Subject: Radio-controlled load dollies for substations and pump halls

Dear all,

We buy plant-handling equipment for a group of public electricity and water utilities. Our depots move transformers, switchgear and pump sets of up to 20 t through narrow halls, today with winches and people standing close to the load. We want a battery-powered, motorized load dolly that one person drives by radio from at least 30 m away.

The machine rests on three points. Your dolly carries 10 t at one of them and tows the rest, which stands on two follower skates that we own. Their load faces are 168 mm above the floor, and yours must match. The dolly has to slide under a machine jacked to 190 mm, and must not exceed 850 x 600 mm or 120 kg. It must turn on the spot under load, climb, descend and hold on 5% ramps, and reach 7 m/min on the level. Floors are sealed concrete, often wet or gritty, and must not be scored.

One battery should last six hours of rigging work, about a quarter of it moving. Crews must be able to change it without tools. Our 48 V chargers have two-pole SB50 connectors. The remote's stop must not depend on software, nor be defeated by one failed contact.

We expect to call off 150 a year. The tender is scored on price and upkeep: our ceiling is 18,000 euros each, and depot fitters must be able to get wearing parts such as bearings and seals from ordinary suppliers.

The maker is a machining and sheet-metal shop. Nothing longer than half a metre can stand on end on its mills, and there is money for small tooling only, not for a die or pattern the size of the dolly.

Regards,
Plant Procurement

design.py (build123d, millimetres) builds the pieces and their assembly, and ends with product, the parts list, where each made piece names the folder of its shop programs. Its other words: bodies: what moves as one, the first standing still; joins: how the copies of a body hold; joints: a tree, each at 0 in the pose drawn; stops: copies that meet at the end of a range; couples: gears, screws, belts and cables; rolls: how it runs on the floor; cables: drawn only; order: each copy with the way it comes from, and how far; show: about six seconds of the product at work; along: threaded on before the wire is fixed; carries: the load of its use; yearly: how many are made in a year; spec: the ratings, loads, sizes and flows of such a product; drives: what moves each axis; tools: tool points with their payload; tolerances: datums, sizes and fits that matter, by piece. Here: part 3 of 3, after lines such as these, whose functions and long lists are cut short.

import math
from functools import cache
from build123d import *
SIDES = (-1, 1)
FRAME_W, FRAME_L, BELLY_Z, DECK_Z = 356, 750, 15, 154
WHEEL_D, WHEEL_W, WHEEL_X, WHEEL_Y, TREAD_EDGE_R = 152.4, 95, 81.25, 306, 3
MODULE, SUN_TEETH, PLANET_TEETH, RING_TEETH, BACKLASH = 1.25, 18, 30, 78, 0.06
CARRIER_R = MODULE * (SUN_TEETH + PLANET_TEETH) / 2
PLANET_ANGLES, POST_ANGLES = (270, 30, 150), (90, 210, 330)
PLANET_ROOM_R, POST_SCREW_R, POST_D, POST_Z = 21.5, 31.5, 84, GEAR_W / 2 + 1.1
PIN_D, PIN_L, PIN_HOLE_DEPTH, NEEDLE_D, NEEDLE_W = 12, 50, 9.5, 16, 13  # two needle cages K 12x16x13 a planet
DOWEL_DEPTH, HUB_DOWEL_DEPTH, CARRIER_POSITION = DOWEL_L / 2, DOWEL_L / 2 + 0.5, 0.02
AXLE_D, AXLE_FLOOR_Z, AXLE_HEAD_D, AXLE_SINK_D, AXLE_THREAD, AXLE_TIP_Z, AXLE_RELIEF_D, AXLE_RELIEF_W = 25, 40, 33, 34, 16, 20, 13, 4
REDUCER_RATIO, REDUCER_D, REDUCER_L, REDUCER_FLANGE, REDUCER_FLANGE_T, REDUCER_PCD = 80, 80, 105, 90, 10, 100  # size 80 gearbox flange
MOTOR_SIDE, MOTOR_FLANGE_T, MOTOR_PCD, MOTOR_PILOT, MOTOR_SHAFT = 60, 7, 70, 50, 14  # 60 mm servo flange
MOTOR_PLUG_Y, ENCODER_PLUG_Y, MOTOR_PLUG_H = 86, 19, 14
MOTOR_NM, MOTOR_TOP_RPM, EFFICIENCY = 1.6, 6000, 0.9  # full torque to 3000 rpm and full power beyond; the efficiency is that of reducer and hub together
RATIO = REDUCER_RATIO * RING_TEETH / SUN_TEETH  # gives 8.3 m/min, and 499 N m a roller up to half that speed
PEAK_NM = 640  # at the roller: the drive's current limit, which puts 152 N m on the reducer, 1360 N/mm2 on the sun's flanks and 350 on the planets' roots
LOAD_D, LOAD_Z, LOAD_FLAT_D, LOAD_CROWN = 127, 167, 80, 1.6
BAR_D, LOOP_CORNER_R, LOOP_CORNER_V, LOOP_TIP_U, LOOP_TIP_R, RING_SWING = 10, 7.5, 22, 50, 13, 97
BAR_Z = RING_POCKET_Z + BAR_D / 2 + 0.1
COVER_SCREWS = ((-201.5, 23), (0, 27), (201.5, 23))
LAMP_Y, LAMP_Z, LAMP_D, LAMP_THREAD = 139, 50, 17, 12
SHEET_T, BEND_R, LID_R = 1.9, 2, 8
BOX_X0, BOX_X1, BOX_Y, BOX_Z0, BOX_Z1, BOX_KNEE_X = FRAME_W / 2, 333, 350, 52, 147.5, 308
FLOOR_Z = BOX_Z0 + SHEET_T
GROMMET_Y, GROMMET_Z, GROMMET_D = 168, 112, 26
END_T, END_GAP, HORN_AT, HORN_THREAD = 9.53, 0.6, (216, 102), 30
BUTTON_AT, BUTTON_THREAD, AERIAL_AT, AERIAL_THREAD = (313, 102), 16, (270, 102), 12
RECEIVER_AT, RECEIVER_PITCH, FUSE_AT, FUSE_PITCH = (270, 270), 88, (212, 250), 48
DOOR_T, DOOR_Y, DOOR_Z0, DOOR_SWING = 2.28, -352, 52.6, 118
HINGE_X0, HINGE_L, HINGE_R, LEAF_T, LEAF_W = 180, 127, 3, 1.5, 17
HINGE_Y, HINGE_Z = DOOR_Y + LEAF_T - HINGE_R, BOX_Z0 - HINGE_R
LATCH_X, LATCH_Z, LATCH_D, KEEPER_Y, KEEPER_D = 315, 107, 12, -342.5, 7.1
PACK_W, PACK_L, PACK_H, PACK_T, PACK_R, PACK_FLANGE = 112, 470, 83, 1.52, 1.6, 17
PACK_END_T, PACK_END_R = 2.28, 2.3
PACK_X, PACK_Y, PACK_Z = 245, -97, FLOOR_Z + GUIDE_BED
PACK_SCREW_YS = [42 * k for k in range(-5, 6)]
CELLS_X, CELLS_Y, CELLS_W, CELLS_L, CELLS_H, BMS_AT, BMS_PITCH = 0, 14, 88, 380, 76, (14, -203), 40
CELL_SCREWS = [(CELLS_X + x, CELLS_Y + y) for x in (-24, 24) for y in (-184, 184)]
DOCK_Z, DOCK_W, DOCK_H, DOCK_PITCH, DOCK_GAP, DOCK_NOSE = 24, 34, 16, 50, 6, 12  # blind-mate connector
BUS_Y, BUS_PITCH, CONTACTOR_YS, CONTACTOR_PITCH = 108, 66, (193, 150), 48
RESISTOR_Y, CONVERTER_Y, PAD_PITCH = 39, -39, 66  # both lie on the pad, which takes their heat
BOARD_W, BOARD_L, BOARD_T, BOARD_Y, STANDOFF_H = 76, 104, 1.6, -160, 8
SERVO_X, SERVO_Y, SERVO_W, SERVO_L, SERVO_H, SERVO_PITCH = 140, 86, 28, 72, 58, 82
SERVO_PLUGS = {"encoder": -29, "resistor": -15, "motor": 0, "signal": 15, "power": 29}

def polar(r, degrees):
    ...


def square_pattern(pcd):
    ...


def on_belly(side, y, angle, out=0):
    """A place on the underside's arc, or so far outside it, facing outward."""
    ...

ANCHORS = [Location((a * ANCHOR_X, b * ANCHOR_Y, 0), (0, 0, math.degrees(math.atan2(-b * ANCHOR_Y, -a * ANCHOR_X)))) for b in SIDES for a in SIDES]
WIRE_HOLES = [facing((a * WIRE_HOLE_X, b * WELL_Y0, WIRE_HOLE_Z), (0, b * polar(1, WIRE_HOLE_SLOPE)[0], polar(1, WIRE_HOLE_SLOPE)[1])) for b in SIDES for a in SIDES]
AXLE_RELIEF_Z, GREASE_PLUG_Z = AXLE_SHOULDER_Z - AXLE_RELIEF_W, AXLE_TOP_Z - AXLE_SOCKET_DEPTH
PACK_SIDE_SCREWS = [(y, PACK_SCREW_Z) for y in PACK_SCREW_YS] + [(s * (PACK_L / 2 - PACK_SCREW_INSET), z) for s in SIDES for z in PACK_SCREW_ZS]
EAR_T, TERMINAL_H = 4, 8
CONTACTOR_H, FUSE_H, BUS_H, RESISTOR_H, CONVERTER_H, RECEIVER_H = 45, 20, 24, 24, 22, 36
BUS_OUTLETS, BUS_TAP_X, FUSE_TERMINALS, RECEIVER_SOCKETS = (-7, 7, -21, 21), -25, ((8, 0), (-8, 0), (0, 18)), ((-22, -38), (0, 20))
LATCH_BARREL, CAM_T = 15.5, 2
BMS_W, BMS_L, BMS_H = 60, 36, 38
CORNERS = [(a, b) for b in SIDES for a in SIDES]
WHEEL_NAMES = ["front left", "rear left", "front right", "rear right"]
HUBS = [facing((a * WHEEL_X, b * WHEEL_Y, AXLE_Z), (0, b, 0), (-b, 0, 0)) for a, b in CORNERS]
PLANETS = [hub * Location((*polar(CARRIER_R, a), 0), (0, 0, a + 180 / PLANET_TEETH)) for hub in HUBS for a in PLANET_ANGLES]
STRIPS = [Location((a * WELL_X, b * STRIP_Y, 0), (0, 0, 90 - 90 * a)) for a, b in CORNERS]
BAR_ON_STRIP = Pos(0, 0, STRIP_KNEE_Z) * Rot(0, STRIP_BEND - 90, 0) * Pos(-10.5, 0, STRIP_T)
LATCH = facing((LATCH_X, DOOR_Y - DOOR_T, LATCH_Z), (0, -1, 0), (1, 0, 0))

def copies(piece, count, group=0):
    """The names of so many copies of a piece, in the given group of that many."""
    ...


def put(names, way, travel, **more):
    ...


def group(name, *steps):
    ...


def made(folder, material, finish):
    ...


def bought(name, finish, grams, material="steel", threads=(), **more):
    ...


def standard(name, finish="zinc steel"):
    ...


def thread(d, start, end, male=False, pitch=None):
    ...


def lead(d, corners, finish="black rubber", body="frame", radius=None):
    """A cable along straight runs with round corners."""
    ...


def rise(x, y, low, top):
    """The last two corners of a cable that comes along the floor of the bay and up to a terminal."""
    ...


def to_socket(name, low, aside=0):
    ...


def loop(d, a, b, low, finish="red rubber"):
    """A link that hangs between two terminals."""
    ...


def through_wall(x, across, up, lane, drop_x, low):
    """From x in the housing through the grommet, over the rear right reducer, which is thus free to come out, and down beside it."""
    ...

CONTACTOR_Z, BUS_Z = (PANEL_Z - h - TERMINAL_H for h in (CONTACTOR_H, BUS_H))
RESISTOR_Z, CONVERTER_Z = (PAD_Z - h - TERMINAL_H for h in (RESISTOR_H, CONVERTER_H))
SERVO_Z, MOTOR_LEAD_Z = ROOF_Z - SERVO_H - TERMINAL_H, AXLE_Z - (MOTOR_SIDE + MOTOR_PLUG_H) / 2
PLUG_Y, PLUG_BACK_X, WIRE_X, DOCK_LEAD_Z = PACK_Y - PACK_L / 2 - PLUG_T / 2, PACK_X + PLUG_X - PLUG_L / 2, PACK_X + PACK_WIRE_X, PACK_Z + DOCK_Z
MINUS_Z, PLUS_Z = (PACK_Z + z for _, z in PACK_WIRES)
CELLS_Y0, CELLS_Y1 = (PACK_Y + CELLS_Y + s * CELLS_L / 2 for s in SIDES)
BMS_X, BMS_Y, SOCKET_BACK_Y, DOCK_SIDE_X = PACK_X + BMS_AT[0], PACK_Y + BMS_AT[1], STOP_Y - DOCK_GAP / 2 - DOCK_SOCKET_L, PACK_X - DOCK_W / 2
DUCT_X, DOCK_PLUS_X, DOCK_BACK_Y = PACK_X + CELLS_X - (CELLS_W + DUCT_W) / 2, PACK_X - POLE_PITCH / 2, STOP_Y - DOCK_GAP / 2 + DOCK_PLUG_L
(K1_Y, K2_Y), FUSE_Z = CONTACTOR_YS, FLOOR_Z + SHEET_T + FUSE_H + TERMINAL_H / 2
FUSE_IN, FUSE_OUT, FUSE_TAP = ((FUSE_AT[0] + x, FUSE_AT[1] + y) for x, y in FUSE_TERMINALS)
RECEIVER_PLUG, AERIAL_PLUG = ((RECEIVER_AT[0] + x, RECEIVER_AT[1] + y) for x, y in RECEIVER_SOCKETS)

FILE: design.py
def wheel_cables(k):
    a, b = CORNERS[k]
    at = lambda x, y, z: (a * x, b * y, z)
    plug = lambda name, low: [at(SERVO_X, SERVO_Y + SERVO_PLUGS[name], z) for z in (SERVO_Z, low)]
    power_y, signal_y, outlet = SERVO_Y + SERVO_PLUGS["power"], SERVO_Y + SERVO_PLUGS["signal"], BUS_OUTLETS[k]
    lamp_end = (STRIPS[k] * BAR_ON_STRIP * Pos(0, -a * b * 38, 2)).position
    on_hole = lambda along: tuple((WIRE_HOLES[k] * Pos(0, 0, along)).position)
    return [
        lead(8, [*plug("motor", MOTOR_LEAD_Z), at(WHEEL_X + 12, MOTOR_PLUG_Y, MOTOR_LEAD_Z)], "orange rubber", radius=25),
        lead(4, [*plug("encoder", MOTOR_LEAD_Z), at(118, ENCODER_PLUG_Y, MOTOR_LEAD_Z), at(WHEEL_X + 12, ENCODER_PLUG_Y, MOTOR_LEAD_Z)], "green rubber"),
        lead(6, [*plug("power", 30), at(60, power_y, 30) if b > 0 else at(abs(outlet), power_y - 20, 30), *rise(outlet, BUS_Y - 8, 30, BUS_Z)], "red rubber"),
        lead(4, [*plug("signal", 36), *([at(32, signal_y, 36)] if b > 0 else [at(46, signal_y, 36), at(46, 165, 36)]), *to_socket(f"drive {k + 1}", 36)], "grey rubber"),
        lead(3, [tuple(lamp_end), on_hole(5), on_hole(-34), at(138, 217, 36), at(100, 217, 25), at(32 if b > 0 else 55, 217, 25), *to_socket(f"well lamp {k + 1}", 25)])]


# Supply rails
#   48 V, 25 Ah: cells > battery manager (100 A, fuse, thermistors) > dock > 80 A fuse, under the housing's lid > contactor 1 > contactor 2 > terminal block (20 A a branch) > four servo drives.
#     48 A rated and 64 A peak in the 10 mm2 leads; 12 A rated and 16 A peak in each drive's two-core 1.5 mm2 lead; 25 A rated and 32 A peak in each motor's 2.5 mm2 cores.
#     The connector on the pack's door end charges it at 10 A, both poles through the manager and its fuses.
#     The board charges the drives through the 5 A fuse, a relay and a PTC resistor before the contactors close, and nothing bridges these.
#     It reads the bus on the same white lead, which has a 2 A fuse in the terminal block: at each start it closes one contactor at a time, and a bus that rises shows the other to be welded.
#     Lowering 20 t down 5% returns 640 W, or 12 A, which the cells take until the bus reaches 54.6 V; from there the rear right drive's chopper burns it in the brake resistor.
#   24 V, 5 A: the holder's 5 A fuse > converter, switched on by the power button > motion board > drive logic, receiver, horn, lamps.
#   24 V safe, 1.2 A: the receiver's first safety contact > a relay on the board, held by the second > the four brakes, and each drive's safe-torque-off input.
#   3.3 V, 0.5 A: the board's own regulator, for its controller and CAN transceiver.
# Each motor and its brake: orange lead from its own drive. Each encoder: green lead to that drive. Each drive: grey lead with CAN, 24 V and 24 V safe from the board.
# Stop: the button is on the remote. Each safety contact feeds one contactor coil, and either breaks the safe rail, so a stop or a lost link cuts the 48 V and closes the brakes
#   with no software in between. The power button does the same.
# No part is earthed: both poles float. The leads that run side by side along the bay are laced into one loom; those under a motor end in latched plugs
cables = [
    lead(6, [(DOCK_PLUS_X, DOCK_BACK_Y, DOCK_LEAD_Z), (DOCK_PLUS_X, DOCK_BACK_Y + 12, DOCK_LEAD_Z), (FUSE_IN[0], FUSE_IN[1] - 28, FUSE_Z), (FUSE_IN[0], FUSE_IN[1] - 5, FUSE_Z)], "red rubber"),
    lead(6, [(FUSE_OUT[0], FUSE_OUT[1] - 5, FUSE_Z), (FUSE_OUT[0], FUSE_OUT[1] - 28, FUSE_Z), *through_wall(FUSE_OUT[0], 4, -4, 6, 30, 30), *rise(-9, K1_Y, 30, CONTACTOR_Z)], "red rubber"),
    lead(6, [(DOCK_SIDE_X, GROMMET_Y - 4, DOCK_LEAD_Z), (DOCK_SIDE_X - 13, GROMMET_Y - 4, DOCK_LEAD_Z), *through_wall(200, -4, -4, -6, 30, 42), *rise(16, BUS_Y + 7, 42, BUS_Z)]),
    loop(6, (9, K1_Y, CONTACTOR_Z), (9, K2_Y, CONTACTOR_Z), 40),
    loop(5.5, (-9, K2_Y, CONTACTOR_Z), (-16, BUS_Y + 7, BUS_Z), 42),
    lead(5, [*rise(16, RESISTOR_Y + 14, 30, RESISTOR_Z)[::-1], *rise(SERVO_X, SERVO_Y + SERVO_PLUGS["resistor"], 30, SERVO_Z)], "white rubber"),
    lead(3, [(*FUSE_TAP, FUSE_Z + TERMINAL_H / 2), (*FUSE_TAP, GROMMET_Z + 2), *through_wall(FUSE_TAP[0], 8.5, 2, 16, 27, 17), (27, 140, 17), (26, 90, 23), (26, 20, 23), *rise(14, CONVERTER_Y + 10, 23, CONVERTER_Z)], "red rubber"),
    lead(3, [(0, BUS_Y + 7, BUS_Z), (0, BUS_Y + 7, 36), *rise(0, CONVERTER_Y + 10, 36, CONVERTER_Z)]),
    lead(4, [(-7, CONVERTER_Y, CONVERTER_Z), (-7, CONVERTER_Y, 38), *to_socket("supply", 38)], "red rubber"),
    lead(3, [(0, K1_Y + 12, CONTACTOR_Z), (0, K1_Y + 12, 23), (-17, 140, 23), *to_socket("contactors", 23, 3)]),
    lead(3, [(0, K2_Y + 12, CONTACTOR_Z), (0, K2_Y + 12, 19), (-20, 60, 19), *to_socket("contactors", 19)]),
    lead(2, [(BUS_TAP_X, BUS_Y + 7, BUS_Z), (BUS_TAP_X, BUS_Y + 7, 23), (-27, 60, 23), *to_socket("contactors", 23, -3)], "white rubber"),
    lead(5, [(*RECEIVER_PLUG, FLOOR_Z + SHEET_T + RECEIVER_H + 14), (*RECEIVER_PLUG, 126), *through_wall(222, 0, 4, 0, 30, 19), (8, 120, 19), *to_socket("receiver", 19)], "grey rubber"),
    lead(3, [(AERIAL_AT[0], BOX_Y - 16, AERIAL_AT[1]), (AERIAL_PLUG[0], AERIAL_PLUG[1] + 5, AERIAL_AT[1])]),
    lead(3, [(HORN_AT[0], BOX_Y - 32, HORN_AT[1]), (HORN_AT[0], 304, HORN_AT[1]), (198, 284, GROMMET_Z + 7), *through_wall(198, 5, 7, 11.5, 36, 19), (36, 60, 19), (21, 20, 19), (21, -100, 19), *to_socket("horn", 19)]),
    lead(3, [(BUTTON_AT[0], BOX_Y - 30, BUTTON_AT[1]), (BUTTON_AT[0], 296, BUTTON_AT[1]), *through_wall(BUTTON_AT[0], -7, 4, -11.5, 24, 24), (0, 110, 24), (0, 10, 24),
             *rise(-14, CONVERTER_Y + 10, 24, CONVERTER_Z)]),
    *[lead(3, [(22 - FRAME_W / 2, s * LAMP_Y, LAMP_Z), (-140, s * LAMP_Y, LAMP_Z), (-115, s * LAMP_Y, 21), (-32 if s > 0 else -55, s * LAMP_Y, 21), *to_socket(f"front lamp {k + 1}", 21)]) for k, s in enumerate(SIDES)],
    *[cable for k in range(4) for cable in wheel_cables(k)],
    *[lead(4, [(PLUG_BACK_X, PLUG_Y, z), (WIRE_X, PLUG_Y, z), (WIRE_X, BMS_Y - 8, z), (BMS_X - BMS_W / 2, BMS_Y - 8, z)], finish, "pack", 12.5) for z, finish in ((PLUS_Z, "red rubber"), (MINUS_Z, "black rubber"))],
    *[lead(d, [(BMS_X + x, BMS_Y + BMS_L / 2, MINUS_Z), (BMS_X + x, CELLS_Y0, MINUS_Z)], finish, "pack") for d, x, finish in ((5.5, -15, "black rubber"), (4, 0, "white rubber"), (4, 15, "red rubber"))],
    lead(5.5, [(BMS_X - BMS_W / 2, BMS_Y + 6, DOCK_LEAD_Z), (DUCT_X, BMS_Y + 6, DOCK_LEAD_Z), (DUCT_X, SOCKET_BACK_Y + 7, DOCK_LEAD_Z), (DOCK_SIDE_X, SOCKET_BACK_Y + 7, DOCK_LEAD_Z)], body="pack"),
    lead(5.5, [(DOCK_PLUS_X, y, DOCK_LEAD_Z) for y in (CELLS_Y1, SOCKET_BACK_Y)], "red rubber", "pack"),
]

X, Y, Z = (1, 0, 0), (0, 1, 0), (0, 0, 1)
MINUS_X, MINUS_Y, UNDER = (-1, 0, 0), (0, -1, 0), (0, 0, -1)
bodies = {"frame": []}
joints, couples, drives, joins, wheel_groups = [], [], [], [], []
for k, (name, (a, b)) in enumerate(zip(WHEEL_NAMES, CORNERS)):
    one = lambda piece: f"{piece}-{k + 1}"
    cups, cones, seals = (copies(piece, 2, k) for piece in ("Wheel bearing cup", "Wheel bearing cone", "Shaft seal"))
    planets, needles, pins, washers = copies("Planet", 3, k), copies("Needle bearing", 6, k), copies("Planet pin", 3, k), copies("Thrust washer", 6, k)
    dowels = copies("Dowel sleeve", 3, k)
    motor, reducer = [one("Motor " + part) for part in ("stator", "rotor", "brake", "encoder")], [one("Reducer " + part) for part in ("case", "output", "input")]
    wheel, outward, inward = f"{name} wheel", (0, b, 0), (0, -b, 0)
    turning = {wheel: (HUBS[k], [one("Wheel core"), one("Tread"), *cups, *seals]),
               **{f"{name} planet {j + 1}": (PLANETS[3 * k + j], [planets[j], *needles[2 * j:2 * j + 2]]) for j in range(3)},
               f"{name} sun": (HUBS[k], [one("Sun shaft"), one("Key"), one("Set screw"), reducer[1]]),
               f"{name} rotor": (HUBS[k], [motor[1], reducer[2]])}
    for body, (place, members) in turning.items():
        bodies[body] = members
        joints.append({"name": body, "type": "hinge", "on": "frame", "moves": body, "at": list(place.position), "axis": Y})
    couples += [{"follows": f"{name} planet {j + 1}", "drive": wheel, "ratio": RING_TEETH / PLANET_TEETH, "between": [planets[j], one("Wheel core")]} for j in range(3)]
    couples += [{"follows": f"{name} sun", "drive": f"{name} planet 1", "ratio": -PLANET_TEETH / SUN_TEETH, "between": [one("Sun shaft"), planets[0]]},
                {"follows": f"{name} rotor", "drive": f"{name} sun", "ratio": REDUCER_RATIO, "between": [reducer[2], reducer[1]], "unit": True}]
    drives.append({"joint": wheel, "by": motor[:2], "rated": int(MOTOR_NM * RATIO * EFFICIENCY), "peak": PEAK_NM, "speed": round(6 * MOTOR_TOP_RPM / RATIO), "brake": True})
    joins += [[one("Tread"), one("Wheel core"), "overmould"], *([part, one("Wheel core"), "press"] for part in cups + seals), *([pin, one("Spindle"), "press"] for pin in pins)]
    joins += [[part, one(half), "press"] for part in dowels for half in ("Spindle", "Outer hub")]
    wheel_groups += [
        *[group(f"{name} planet {j + 1}", {"put": [planets[j]]}, put(needles[2 * j], inward, 30), put(needles[2 * j + 1], outward, 30)) for j in range(3)],
        group(f"{name} hub", {"put": [one("Outer hub")]}, put(one("Bearing shim"), inward, 35)),
        group(f"{name} gearmotor", {"put": reducer}, put(one("Key"), Z, 10), put(one("Sun shaft"), outward, 50), put(one("Set screw"), (b, 0, 0), 15),
              put(motor, inward, 40), put(copies("Motor screw", 4, k), inward, 130)),
        group(f"{name} drive", {"put": [one("Wheel core")]}, {"put": [one("Tread")], "in_place": "poured"}, put([cups[0], cones[0]], inward, 50), put(seals[0], inward, 20), put(one("Spindle"), inward, 70),
              put(pins, outward, 80), put(dowels, outward, 50), put(washers[::2], outward, 70), *[put(f"@{name} planet {j + 1}", outward, 70) for j in range(3)], put(washers[1::2], outward, 50),
              put([cups[1], cones[1]], outward, 50), put(f"@{name} hub", outward, 50), put(copies("Hub screw", 3, k), outward, 70), put(seals[1], outward, 20),
              put(one("Pilot O-ring"), inward, 15), put(f"@{name} gearmotor", inward, 100), put(copies("Reducer screw", 4, k), inward, 230))]  # the roller is turned as the sun goes in, until the teeth meet

bodies["load plate"] = ["Load plate-1", *copies("Gripper stud", 6), "Thrust bearing washer-1"]
bodies["door"] = ["Door-1", "Door leaf-1", *copies("Door rivet", 5), "Door bumper-1", "Latch body-1", "Latch nut-1"]
bodies["latch"] = ["Latch knob-1", "Latch cam-1", "Cam screw-1"]
BASE_NUTS = copies("Base nut", 2 * len(PACK_SCREW_YS))
bodies["pack"] = ["Pack base-1", "Pack cover-1", "Pack plug end-1", "Pack dock end-1", "Dock socket-1", *copies("Dock screw", 2), *copies("Pack screw", 2 * len(PACK_SIDE_SCREWS)), "Cell block-1", "Battery manager-1", *copies("Cell screw", 6),
                  "Pack plug-1", *copies("Plug nut", 2), *copies("Plug screw", 2), *copies("Pack grommet", 2), "Pack strap-1", *copies("Strap nut", 2), *copies("Strap screw", 2), *BASE_NUTS, *copies("Corner nut", 12)]
for k, place in enumerate(ANCHORS):
    bodies[f"ring {k + 1}"] = [f"Lifting ring-{k + 1}"]
    joints.append({"name": f"ring {k + 1}", "type": "hinge", "on": "frame", "moves": f"ring {k + 1}", "at": list((place * Pos(0, 0, BAR_Z)).position), "axis": list(-place.y_axis.direction),
                   "range": [0, RING_SWING], "holds_by": "hand"})
joints += [
    {"name": "swivel", "type": "hinge", "on": "frame", "moves": "load plate", "at": [0, 0, DECK_Z], "axis": Z},
    {"name": "door", "type": "hinge", "on": "frame", "moves": "door", "at": [HINGE_X0 + HINGE_L / 2, HINGE_Y, HINGE_Z], "axis": X, "range": [0, DOOR_SWING], "after": {"latch": 90}, "holds_by": "hand"},
    {"name": "latch", "type": "hinge", "on": "door", "moves": "latch", "at": list(LATCH.position), "axis": MINUS_Y, "range": [0, 90], "holds_by": ["Latch knob-1", "Latch body-1"]},
    {"name": "pack", "type": "slide", "on": "frame", "moves": "pack", "at": [PACK_X, PACK_Y, PACK_Z], "axis": MINUS_Y, "range": [0, PACK_L], "after": {"latch": 90, "door": DOOR_SWING}, "comes_out": True}]
# The clinch nuts and the keeper are clinched into their sheets, and the wall grommet is buttoned in
joins += [["Swivel bush-1", "Frame-1", "press"], ["Wiper-1", "Swivel ring-1", "press"], ["Wall grommet-1", "Frame-1", "press"],
          ["Latch keeper-1", "Housing tray-1", "press"], *([seal, "Frame-1", "press"] for seal in copies("Wire seal", 4)), ["Door bumper-1", "Door-1", "glue"],
          *([stud, "Load plate-1", "press"] for stud in copies("Gripper stud", 6)), *([f"Well lamp-{k}", f"Lamp bracket-{k}", "glue"] for k in range(1, 5)),
          *([nut, "Housing tray-1", "press"] for nut in copies("Lid nut", 8)), *([nut, "Receiver bracket-1", "press"] for nut in copies("End nut", 4)), *([nut, "Pack base-1", "press"] for nut in BASE_NUTS),
          *([nut, "Pack plug end-1", "press"] for nut in copies("Plug nut", 2) + copies("Strap nut", 2) + copies("Corner nut", 6)), *([nut, "Pack dock end-1", "press"] for nut in copies("Corner nut", 6, 1)),
          *([bush, "Pack plug end-1", "snap"] for bush in copies("Pack grommet", 2))]

order = [
    {"put": ["Frame-1"]},
    put("Swivel bush-1", Z, 65), put(["Thrust bearing race-1", "Thrust bearing washer-1"], Z, 40),
    group("load plate", {"put": ["Load plate-1"]}, put(copies("Gripper stud", 6), Z, 15)), put("@load plate", Z, 65),
    group("swivel ring", {"put": ["Swivel ring-1"]}, put("Wiper-1", Z, 20)), put("@swivel ring", Z, 30), put(copies("Ring screw", 8), Z, 30),
    put(copies("Lifting ring", 4), Z, 30), put(copies("Ring anchor", 4), Z, 30), put(copies("Anchor screw", 8), UNDER, 150),
    put(copies("Front lamp", 2), MINUS_X, 30), *[put(f"Wire seal-{k + 1}", hole.z_axis.direction, 20) for k, hole in enumerate(WIRE_HOLES)],
    group("bracket", {"put": ["Receiver bracket-1"]}, put(copies("End nut", 4), MINUS_Y, 10), put("Dock plug-1", Y, 25), put(copies("Dock screw", 2, 1), MINUS_Y, 15)),
    group("end", {"put": ["Housing end-1"]}, put(["Horn-1", "Aerial-1", "Power button-1"], Y, 40)),
    group("door", {"put": ["Door-1"]}, put(["Door leaf-1", "Fixed leaf-1"], Y, 20), put(copies("Door rivet", 5), MINUS_Y, 10), put(["Latch body-1", "Latch knob-1"], MINUS_Y, 30), put("Latch nut-1", Y, 20),
          put("Door bumper-1", Y, 10)),
    group("pack plug end", {"put": ["Pack plug end-1"]}, put(copies("Corner nut", 3), X, 10), put(copies("Corner nut", 3, 1), MINUS_X, 10), put(copies("Plug nut", 2), Y, 10), put(copies("Pack grommet", 2), MINUS_Y, 10),
          put("Pack plug-1", MINUS_Y, 10), put(copies("Plug screw", 2), MINUS_Y, 30),
          put(copies("Strap nut", 2), Y, 10), put("Pack strap-1", MINUS_Y, 20), put(copies("Strap screw", 2), MINUS_Y, 30)),
    group("pack dock end", {"put": ["Pack dock end-1"]}, put(copies("Corner nut", 3, 2), MINUS_X, 10), put(copies("Corner nut", 3, 3), X, 10), put("Dock socket-1", MINUS_Y, 15), put(copies("Dock screw", 2), Y, 15)),
    group("pack", {"put": ["Pack base-1"]}, put(BASE_NUTS[:len(PACK_SCREW_YS)], X, 10), put(BASE_NUTS[len(PACK_SCREW_YS):], MINUS_X, 10),
          put(["Cell block-1", "Battery manager-1"], Z, 30), put(copies("Cell screw", 6), UNDER, 15), put("@pack plug end", Z, 90), put("@pack dock end", Z, 90), put("Pack cover-1", Z, 100),
          put(copies("Pack screw", len(PACK_SIDE_SCREWS)), MINUS_X, 10), put(copies("Pack screw", len(PACK_SIDE_SCREWS), 1), X, 10)),
    group("housing", {"put": ["Housing tray-1"]}, put(copies("Lid nut", 8), MINUS_X, 10), put("Latch keeper-1", X, 15),
          put(copies("Battery guide", 2), Z, 100), put(copies("Guide screw", 8), UNDER, 10), put("@bracket", Z, 100), put(copies("Bracket rivet", 4), Z, 10)),
    put(copies("Wall spacer", 4), X, 10), put("@housing", X, 30), put(copies("Wall screw", 4), X, 30), put("Wall grommet-1", X, 35),
    put(["Receiver-1", "Fuse holder-1"], Z, 100), put(copies("Receiver screw", 2) + copies("Fuse screw", 2), UNDER, 15),
    put("@pack", MINUS_Y, 500), put("@door", MINUS_Y, 30), put(copies("Hinge rivet", 5), UNDER, 10), put("Latch cam-1", Y, 5), put("Cam screw-1", Y, 10),
    put("@end", Y, 40), put(copies("End screw", 4), Y, 25),
    *[step for k, (a, _) in enumerate(CORNERS) for step in (put(f"Lamp bracket-{k + 1}", Z, 50), put(copies("Lamp screw", 2, k), (-a, 0, 0), 20), put(f"Well lamp-{k + 1}", Z, 50))],
    group("power panel", {"put": ["Power panel-1"]}, put([*copies("Contactor", 2), "Terminal block-1"], UNDER, 20), put(copies("Unit screw", 6), UNDER, 60)),
    put("@power panel", UNDER, 130), put(copies("Panel screw", 4), UNDER, 140), put(["Brake resistor-1", "Converter-1"], UNDER, 90), put(copies("Unit screw", 10)[6:], UNDER, 90),
    put(copies("Standoff", 4), UNDER, 130), put("Motion board-1", UNDER, 130), put(copies("Board screw", 4), UNDER, 130), put(copies("Servo drive", 4), UNDER, 130), put(copies("Servo screw", 8), UNDER, 130),
    *wheel_groups, *[put(f"@{name} drive", UNDER, 160) for name in WHEEL_NAMES],
    *[step for k, s in enumerate(SIDES) for step in (put(copies("Axle pin", 2, k), (0, s, 0), 60), put(f"Drive cap-{k + 1}", UNDER, 40), put(copies("Cap screw", 3, k), UNDER, 40), put(copies("Jack screw", 2, k), UNDER, 30),
                                                     put(copies("Grease plug", 2, k), (0, s, 0), 25), put(f"End plate-{k + 1}", (0, s, 0), 20), put(copies("Plate screw", 8, k), (0, s, 0), 30))],
    put(copies("Well cover", 2), Z, 30), put(copies("Well cover screw", 8), Z, 30),
    put("Housing lid-1", Z, 90), put(copies("Lid screw", 8), X, 15),
    put("Bottom cover-1", UNDER, 40),
    *[put(f"Cover screw-{k + 1}", on_belly(s, y, angle).z_axis.direction, 20) for k, (s, (y, angle)) in enumerate((s, screw) for s in SIDES for screw in COVER_SCREWS)]]

BRIGHT, BLACK, STAINLESS, BARE = "aluminium", "black paint", "stainless steel", "steel"
MOTOR = f"brushless servo motor 60 mm 48 V 500 W, {MOTOR_NM} N m to 3000 rpm, {MOTOR_TOP_RPM} rpm at most, with 24 V spring brake 1.6 N m and encoder"
REDUCER = f"planetary gearbox size 80, two stages, {REDUCER_RATIO}:1, 120 N m, 190 N m peak, sealed output"
WHEEL_BEARING, THRUST_BEARING = "tapered roller bearing 32917 85x120x23", "needle thrust bearing AXK 110145 with washers GS 81122 and AS 110145, 110x145x12"
HINGE, CAM_LATCH = "piano hinge 34 x 1.5, cut to 127", "quarter-turn cam latch M12 with detent"
ROLL = 300

def carrier_holes(pin_z, dowel_z):
    """Pins and dowels enter the hub together, so both halves of the axle hold their places closely."""
    places = [(*polar(CARRIER_R, a), pin_z) for a in PLANET_ANGLES] + [(*polar(POST_SCREW_R, a), dowel_z) for a in POST_ANGLES]
    return {"features": [{"at": list(place), "position": CARRIER_POSITION} for place in places]}


product = {
    "name": "Radio-controlled motorized load dolly, 20 t",
    "yearly": 150,
    "pieces": {
        "Frame": made("frame", "aluminium 7050-T7451", BRIGHT),
        "End plate": made("end_plate", "mild steel S235", BLACK),
        "Wheel core": made("wheel_core", "alloy steel 42CrMo4", "blackened steel"),
        "Tread": made("tread", "cast polyurethane rubber", "black plastic"),
        "Spindle": made("spindle", "aluminium 7075-T6", BRIGHT),
        "Outer hub": {**made("outer_hub", "aluminium 7075-T6", BRIGHT), "threads": [thread(AXLE_THREAD, (0, 0, AXLE_FLOOR_Z), (0, 0, POST_Z))]},
        "Axle pin": {**made("axle_pin", "alloy steel 42CrMo4", "blackened steel"), "threads": [thread(AXLE_THREAD, (0, 0, AXLE_RELIEF_Z), (0, 0, AXLE_TIP_Z), True)]},
        "Sun shaft": made("sun_shaft", "case-hardening steel 16MnCr5", BARE),
        "Planet": made("planet", "case-hardening steel 16MnCr5", BARE),
        "Drive cap": made("drive_cap", "aluminium 6061-T6", BRIGHT),
        "Load plate": made("load_plate", "alloy steel 42CrMo4", "chrome"),
        "Swivel ring": made("swivel_ring", "stainless steel 304", STAINLESS),
        "Lifting ring": made("lifting_ring", "steel C45", "blackened steel"),
        "Ring anchor": made("ring_anchor", "steel C45", "blackened steel"),
        "Bottom cover": made("bottom_cover", "aluminium 5052-H32", BRIGHT),
        "Well cover": made("well_cover", "stainless steel 304", STAINLESS),
        "Lamp bracket": made("lamp_bracket", "aluminium 5052-H32", BLACK),
        "Housing tray": made("housing_tray", "structural steel S355", BLACK),
        "Housing lid": made("housing_lid", "structural steel S355", BLACK),
        "Housing end": made("housing_end", "acetal (POM)", "black plastic"),
        "Receiver bracket": made("receiver_bracket", "structural steel S355", "zinc steel"),
        "Battery guide": made("battery_guide", "acetal (POM)", "white plastic"),
        "Door": made("door", "stainless steel 304", STAINLESS),
        "Pack base": made("pack_base", "aluminium 5052-H32", BRIGHT),
        "Pack cover": made("pack_cover", "aluminium 5052-H32", BRIGHT),
        "Pack dock end": made("pack_dock_end", "aluminium 5052-H32", BRIGHT),
        "Pack plug end": made("pack_plug_end", "aluminium 5052-H32", BRIGHT),
        "Power panel": made("power_panel", "phenolic laminate", "#7a4a22 plastic"),
        "Motion board": made("motion_board", "FR4", "green plastic"),
        "Motor stator": bought(MOTOR, BLACK, 750),
        "Motor rotor": bought(MOTOR, BARE, 300),
        "Motor brake": bought(MOTOR, "dark grey paint", 420),
        "Motor encoder": bought(MOTOR, "black plastic", 80),
        "Reducer case": bought(REDUCER, BRIGHT, 1600, threads=[thread(5, (x, y, -REDUCER_L), (x, y, 12 - REDUCER_L)) for x, y in square_pattern(MOTOR_PCD)]),
        "Reducer output": bought(REDUCER, BARE, 850),
        "Reducer input": bought(REDUCER, BARE, 150),
        "Key": bought("parallel key DIN 6885 A 6x6x28", BARE, 8),
        "Wheel bearing cup": bought(WHEEL_BEARING, BARE, 250),
        "Wheel bearing cone": bought(WHEEL_BEARING, BARE, 530),
        "Bearing shim": bought("shim ring DIN 988 85x105x1", BARE, 23),
        "Shaft seal": bought("radial shaft seal 95x125x8", "black rubber", 60, "rubber NBR"),
        "Needle bearing": bought("needle roller bearing, cage assembly K 12x16x13", BARE, 6),
        "Planet pin": bought("hardened dowel pin ISO 8734 12x50", BARE, 44),
        "Dowel sleeve": bought("slotted spring pin ISO 13337 12x16", "blackened steel", 4, "spring steel"),
        "Thrust washer": bought("hardened thrust washer AS 1226", BARE, 3),
        "Thrust bearing race": bought(THRUST_BEARING, BARE, 480),
        "Thrust bearing washer": bought(THRUST_BEARING, BARE, 55),
        "Swivel bush": bought("bronze bush ISO 4379 40x46x30, with graphite plugs", "bronze", 105, "phosphor bronze"),
        "Wiper": bought("wiper ring 127x135x6", "black rubber", 9, "rubber NBR"),
        "Gripper stud": bought("hardened point gripper 8 mm, knurled shank", "blackened steel", 4),
        "Front lamp": bought("panel LED lamp M12, 24 V 0.5 W, white", "white plastic", 12, "PC", [thread(LAMP_THREAD, (0, 0, 0), (0, 0, -22), True, 1)]),
        "Well lamp": bought("sealed LED bar 76 mm, 24 V 1 W, white, self-adhesive", "white plastic", 6, "PC"),
        "Servo drive": bought("servo drive 48 V 25 A, 50 A peak, CAN, with safe torque off, separately fed brake output and 20 A brake chopper", "dark grey paint", 220, "aluminium"),
        "Contactor": bought("sealed contactor 100 A, coil 24 V 3 W", "black plastic", 130, "PA6"),
        "Fuse holder": bought("fuse holder with fuses 80 A and 5 A, 58 V", "black plastic", 60, "PA6", [thread(4, (0, s * FUSE_PITCH / 2, 0), (0, s * FUSE_PITCH / 2, 9)) for s in SIDES]),
        "Terminal block": bought("two-pole distribution block 100 A with five fused outlets, four of 20 A and one of 2 A, 58 V", "grey plastic", 90, "PA6"),
        "Brake resistor": bought("thick-film brake resistor 3.3 ohm 800 W, for a heat sink", "black plastic", 160, "aluminium"),
        "Converter": bought("DC/DC converter 48 V to 24 V 5 A with remote on/off", BRIGHT, 120, "aluminium"),
        "Receiver": bought("radio receiver 24 V with aerial socket, CAN and two safety contacts 4 A", "yellow plastic", 260, "ABS", [thread(4, (0, s * RECEIVER_PITCH / 2, 0), (0, s * RECEIVER_PITCH / 2, 9)) for s in SIDES]),
        "Aerial": bought("low dome aerial with M12 stud and coaxial lead, needs no ground plane", "black plastic", 40, "ASA", [thread(AERIAL_THREAD, (0, 0, 0), (0, 0, -16), True, 1)]),
        "Horn": bought("panel horn M30, 24 V 2 W", "dark grey plastic", 50, "ABS", [thread(HORN_THREAD, (0, 0, 0), (0, 0, -32), True, 1.5)]),
        "Power button": bought("latching push button M16, 2 A", STAINLESS, 20, threads=[thread(BUTTON_THREAD, (0, 0, 0), (0, 0, -30), True, 1)]),
        "Cell block": bought("lithium-ion cell block 13S5P 21700, 48 V 25 Ah, with thermistors and lead duct", "#2a6fb8 plastic", 5400, "ABS", [thread(4, (x - CELLS_X, y - CELLS_Y, 0), (x - CELLS_X, y - CELLS_Y, 9)) for x, y in CELL_SCREWS]),
        "Battery manager": bought("battery protection and balancing board 13S 100 A, cased, with fuse, 20 A of return current, fused two-pole charge port and thermistor inputs", "red paint", 150, "aluminium", [thread(4, (s * BMS_PITCH / 2, 0, 0), (s * BMS_PITCH / 2, 0, 9)) for s in SIDES]),
        "Pack plug": bought("two-pole battery connector SB50, for the charger", "grey plastic", 35, "PC"),
        "Pack strap": bought("polyamide webbing strap 25x2, 114 mm between its two eyelets", "black plastic", 8, "PA6"),
        "Dock socket": bought("two-pole blind-mate power socket 100 A, panel mount, hyperboloid contacts floating 1.5 mm, 25 N to part", "black plastic", 40, "PBT-GF30", [thread(4, (s * DOCK_PITCH / 2, 0, -PACK_END_T), (s * DOCK_PITCH / 2, 0, -PACK_END_T - 7)) for s in SIDES]),
        "Dock plug": bought("two-pole blind-mate power plug 100 A, panel mount", "black plastic", 55, "PBT-GF30", [thread(4, (s * DOCK_PITCH / 2, 0, -SHEET_T), (s * DOCK_PITCH / 2, 0, -SHEET_T - 7)) for s in SIDES]),
        "Wall grommet": bought("sleeve grommet 22 x 26", "black rubber", 5, "rubber EPDM"),
        "Wall spacer": bought("spacer washer 6.4x18x2.5", STAINLESS, 4),
        "Wire seal": bought("ribbed wire seal for a 3 mm lead in a 6 mm hole", "black rubber", 0.3, "silicone"),
        "Pack grommet": bought("snap-in strain-relief bush that clamps a 4 mm lead, for a 9 mm hole", "black plastic", 1, "PA6"),
        "Fixed leaf": bought(HINGE, STAINLESS, 38),
        "Door leaf": bought(HINGE, STAINLESS, 32),
        "Latch body": bought(CAM_LATCH, STAINLESS, 12, threads=[thread(LATCH_D, (0, 0, 0), (0, 0, -LATCH_BARREL), True, 1)]),
        "Latch knob": bought(CAM_LATCH, STAINLESS, 11, threads=[thread(3, (0, 0, -LATCH_BARREL - 0.1 - CAM_T), (0, 0, 7.9 - LATCH_BARREL - CAM_T))]),
        "Latch nut": bought("panel nut M12x1", STAINLESS, 2, threads=[thread(LATCH_D, (0, 0, 0), (0, 0, 3), False, 1)]),
        "Latch cam": bought("latch cam 12 mm", STAINLESS, 2),
        "Standoff": bought("hexagon spacer M3x8, male-female", "brass", 2, "brass", [thread(3, (0, 0, 0), (0, 0, -6), True), thread(3, (0, 0, STANDOFF_H), (0, 0, 2))]),
        "Door bumper": standard("FOOT 10x3", "black rubber"),
        "Latch keeper": standard("STANDOFF M4x8"),
        "Plate screw": standard("ISO10642 M8x20", STAINLESS),
        "Ring screw": standard("ISO10642 M4x12", STAINLESS),
        "Hub screw": standard("ISO4762 M8x35"),
        "Grease plug": standard("ISO4026 M6x6", STAINLESS),
        "Jack screw": standard("ISO4026 M8x16"),
        "Pilot O-ring": standard("ORING 76x1.5", "black rubber"),
        "Reducer screw": standard("ISO4762 M6x20"),
        "Motor screw": standard("ISO4762 M5x16"),
        "Cap screw": standard("ISO4762 M6x16"),
        "Anchor screw": standard("ISO4762 M8x20", "blackened steel"),
        "Panel screw": standard("ISO4762 M5x20"),
        "Unit screw": standard("ISO4762 M4x12"),
        "Servo screw": standard("ISO4762 M4x12"),
        "Plug screw": standard("ISO4762 M3x16"),
        "Set screw": standard("ISO4026 M5x6", "blackened steel"),
        "Cover screw": standard("ISO7380 M5x12", STAINLESS),
        "Well cover screw": standard("ISO7380 M4x10", STAINLESS),
        "Wall screw": standard("ISO7380 M6x16", STAINLESS),
        "Lid screw": standard("ISO7380 M5x8", STAINLESS),
        "End screw": standard("ISO7380 M4x16", STAINLESS),
        "Lamp screw": standard("ISO7380 M4x10", STAINLESS),
        "Receiver screw": standard("ISO7380 M4x10", STAINLESS),
        "Fuse screw": standard("ISO7380 M4x10", STAINLESS),
        "Cell screw": standard("ISO7380 M4x8"),
        "Dock screw": standard("ISO7380 M4x8"),
        "Strap screw": standard("ISO7380 M4x8"),
        "Board screw": standard("ISO7380 M3x6"),
        "Cam screw": standard("ISO7380 M3x6", STAINLESS),
        "Pack screw": standard("ISO7380 M3x6", STAINLESS),
        "Guide screw": standard("ISO7380 M3x8", STAINLESS),
        "Base nut": standard("CLINCH M3"),
        "Corner nut": standard("CLINCH M3"),
        "Lid nut": standard("CLINCH M5"),
        "End nut": standard("CLINCH M4"),
        "Plug nut": standard("CLINCH M3"),
        "Strap nut": standard("CLINCH M4"),
        "Hinge rivet": standard("RIVET 3x3.4", STAINLESS),
        "Door rivet": standard("RIVET 3x3.8", STAINLESS),
        "Bracket rivet": standard("RIVET 3x3.8"),
    },
    "tolerances": {"Spindle": carrier_holes(-POST_Z - PIN_HOLE_DEPTH / 2, POST_Z - DOWEL_DEPTH / 2), "Outer hub": carrier_holes(POST_Z + PIN_HOLE_DEPTH / 2, POST_Z + DOWEL_DEPTH / 2)},
    "bodies": bodies,
    "joins": joins,
    "joints": joints,
    "stops": [{"joint": "pack", "at": 0, "between": ["Dock socket-1", "Dock plug-1"]}],
    "couples": couples,
    "drives": drives,
    "tools": [{"on": "Load plate-1", "at": [0, 0, LOAD_Z], "payload_kg": 10000}],
    "rolls": {"along": X, "wheels": [[f"{name} wheel", f"Tread-{k + 1}"] for k, name in enumerate(WHEEL_NAMES)]},
    "carries": [{"on": ["Load plate-1"], "newtons": 98100}],
    "cables": cables,
    "order": order,
    # In use the load holds the plate still and the chassis turns beneath it, on a speed difference between its ends
    "show": [{"move": {"roll": -ROLL}, "seconds": 1.8},
             {"move": {"swivel": 90}, "seconds": 0.7},
             {"move": {"roll": 0, "swivel": 180}, "seconds": 1.8},
             {"move": {"latch": 90, **{f"ring {k + 1}": 90 for k in range(4)}}, "seconds": 0.6},
             {"move": {"door": DOOR_SWING}, "seconds": 0.6},
             {"move": {"pack": PACK_L / 2}, "seconds": 0.8}],
    "spec": {"size": [515, 763, 168], "grams": 103000, "volts": 48, "run_hours": 6},  # six hours of rigging work, about a quarter of it spent moving
}
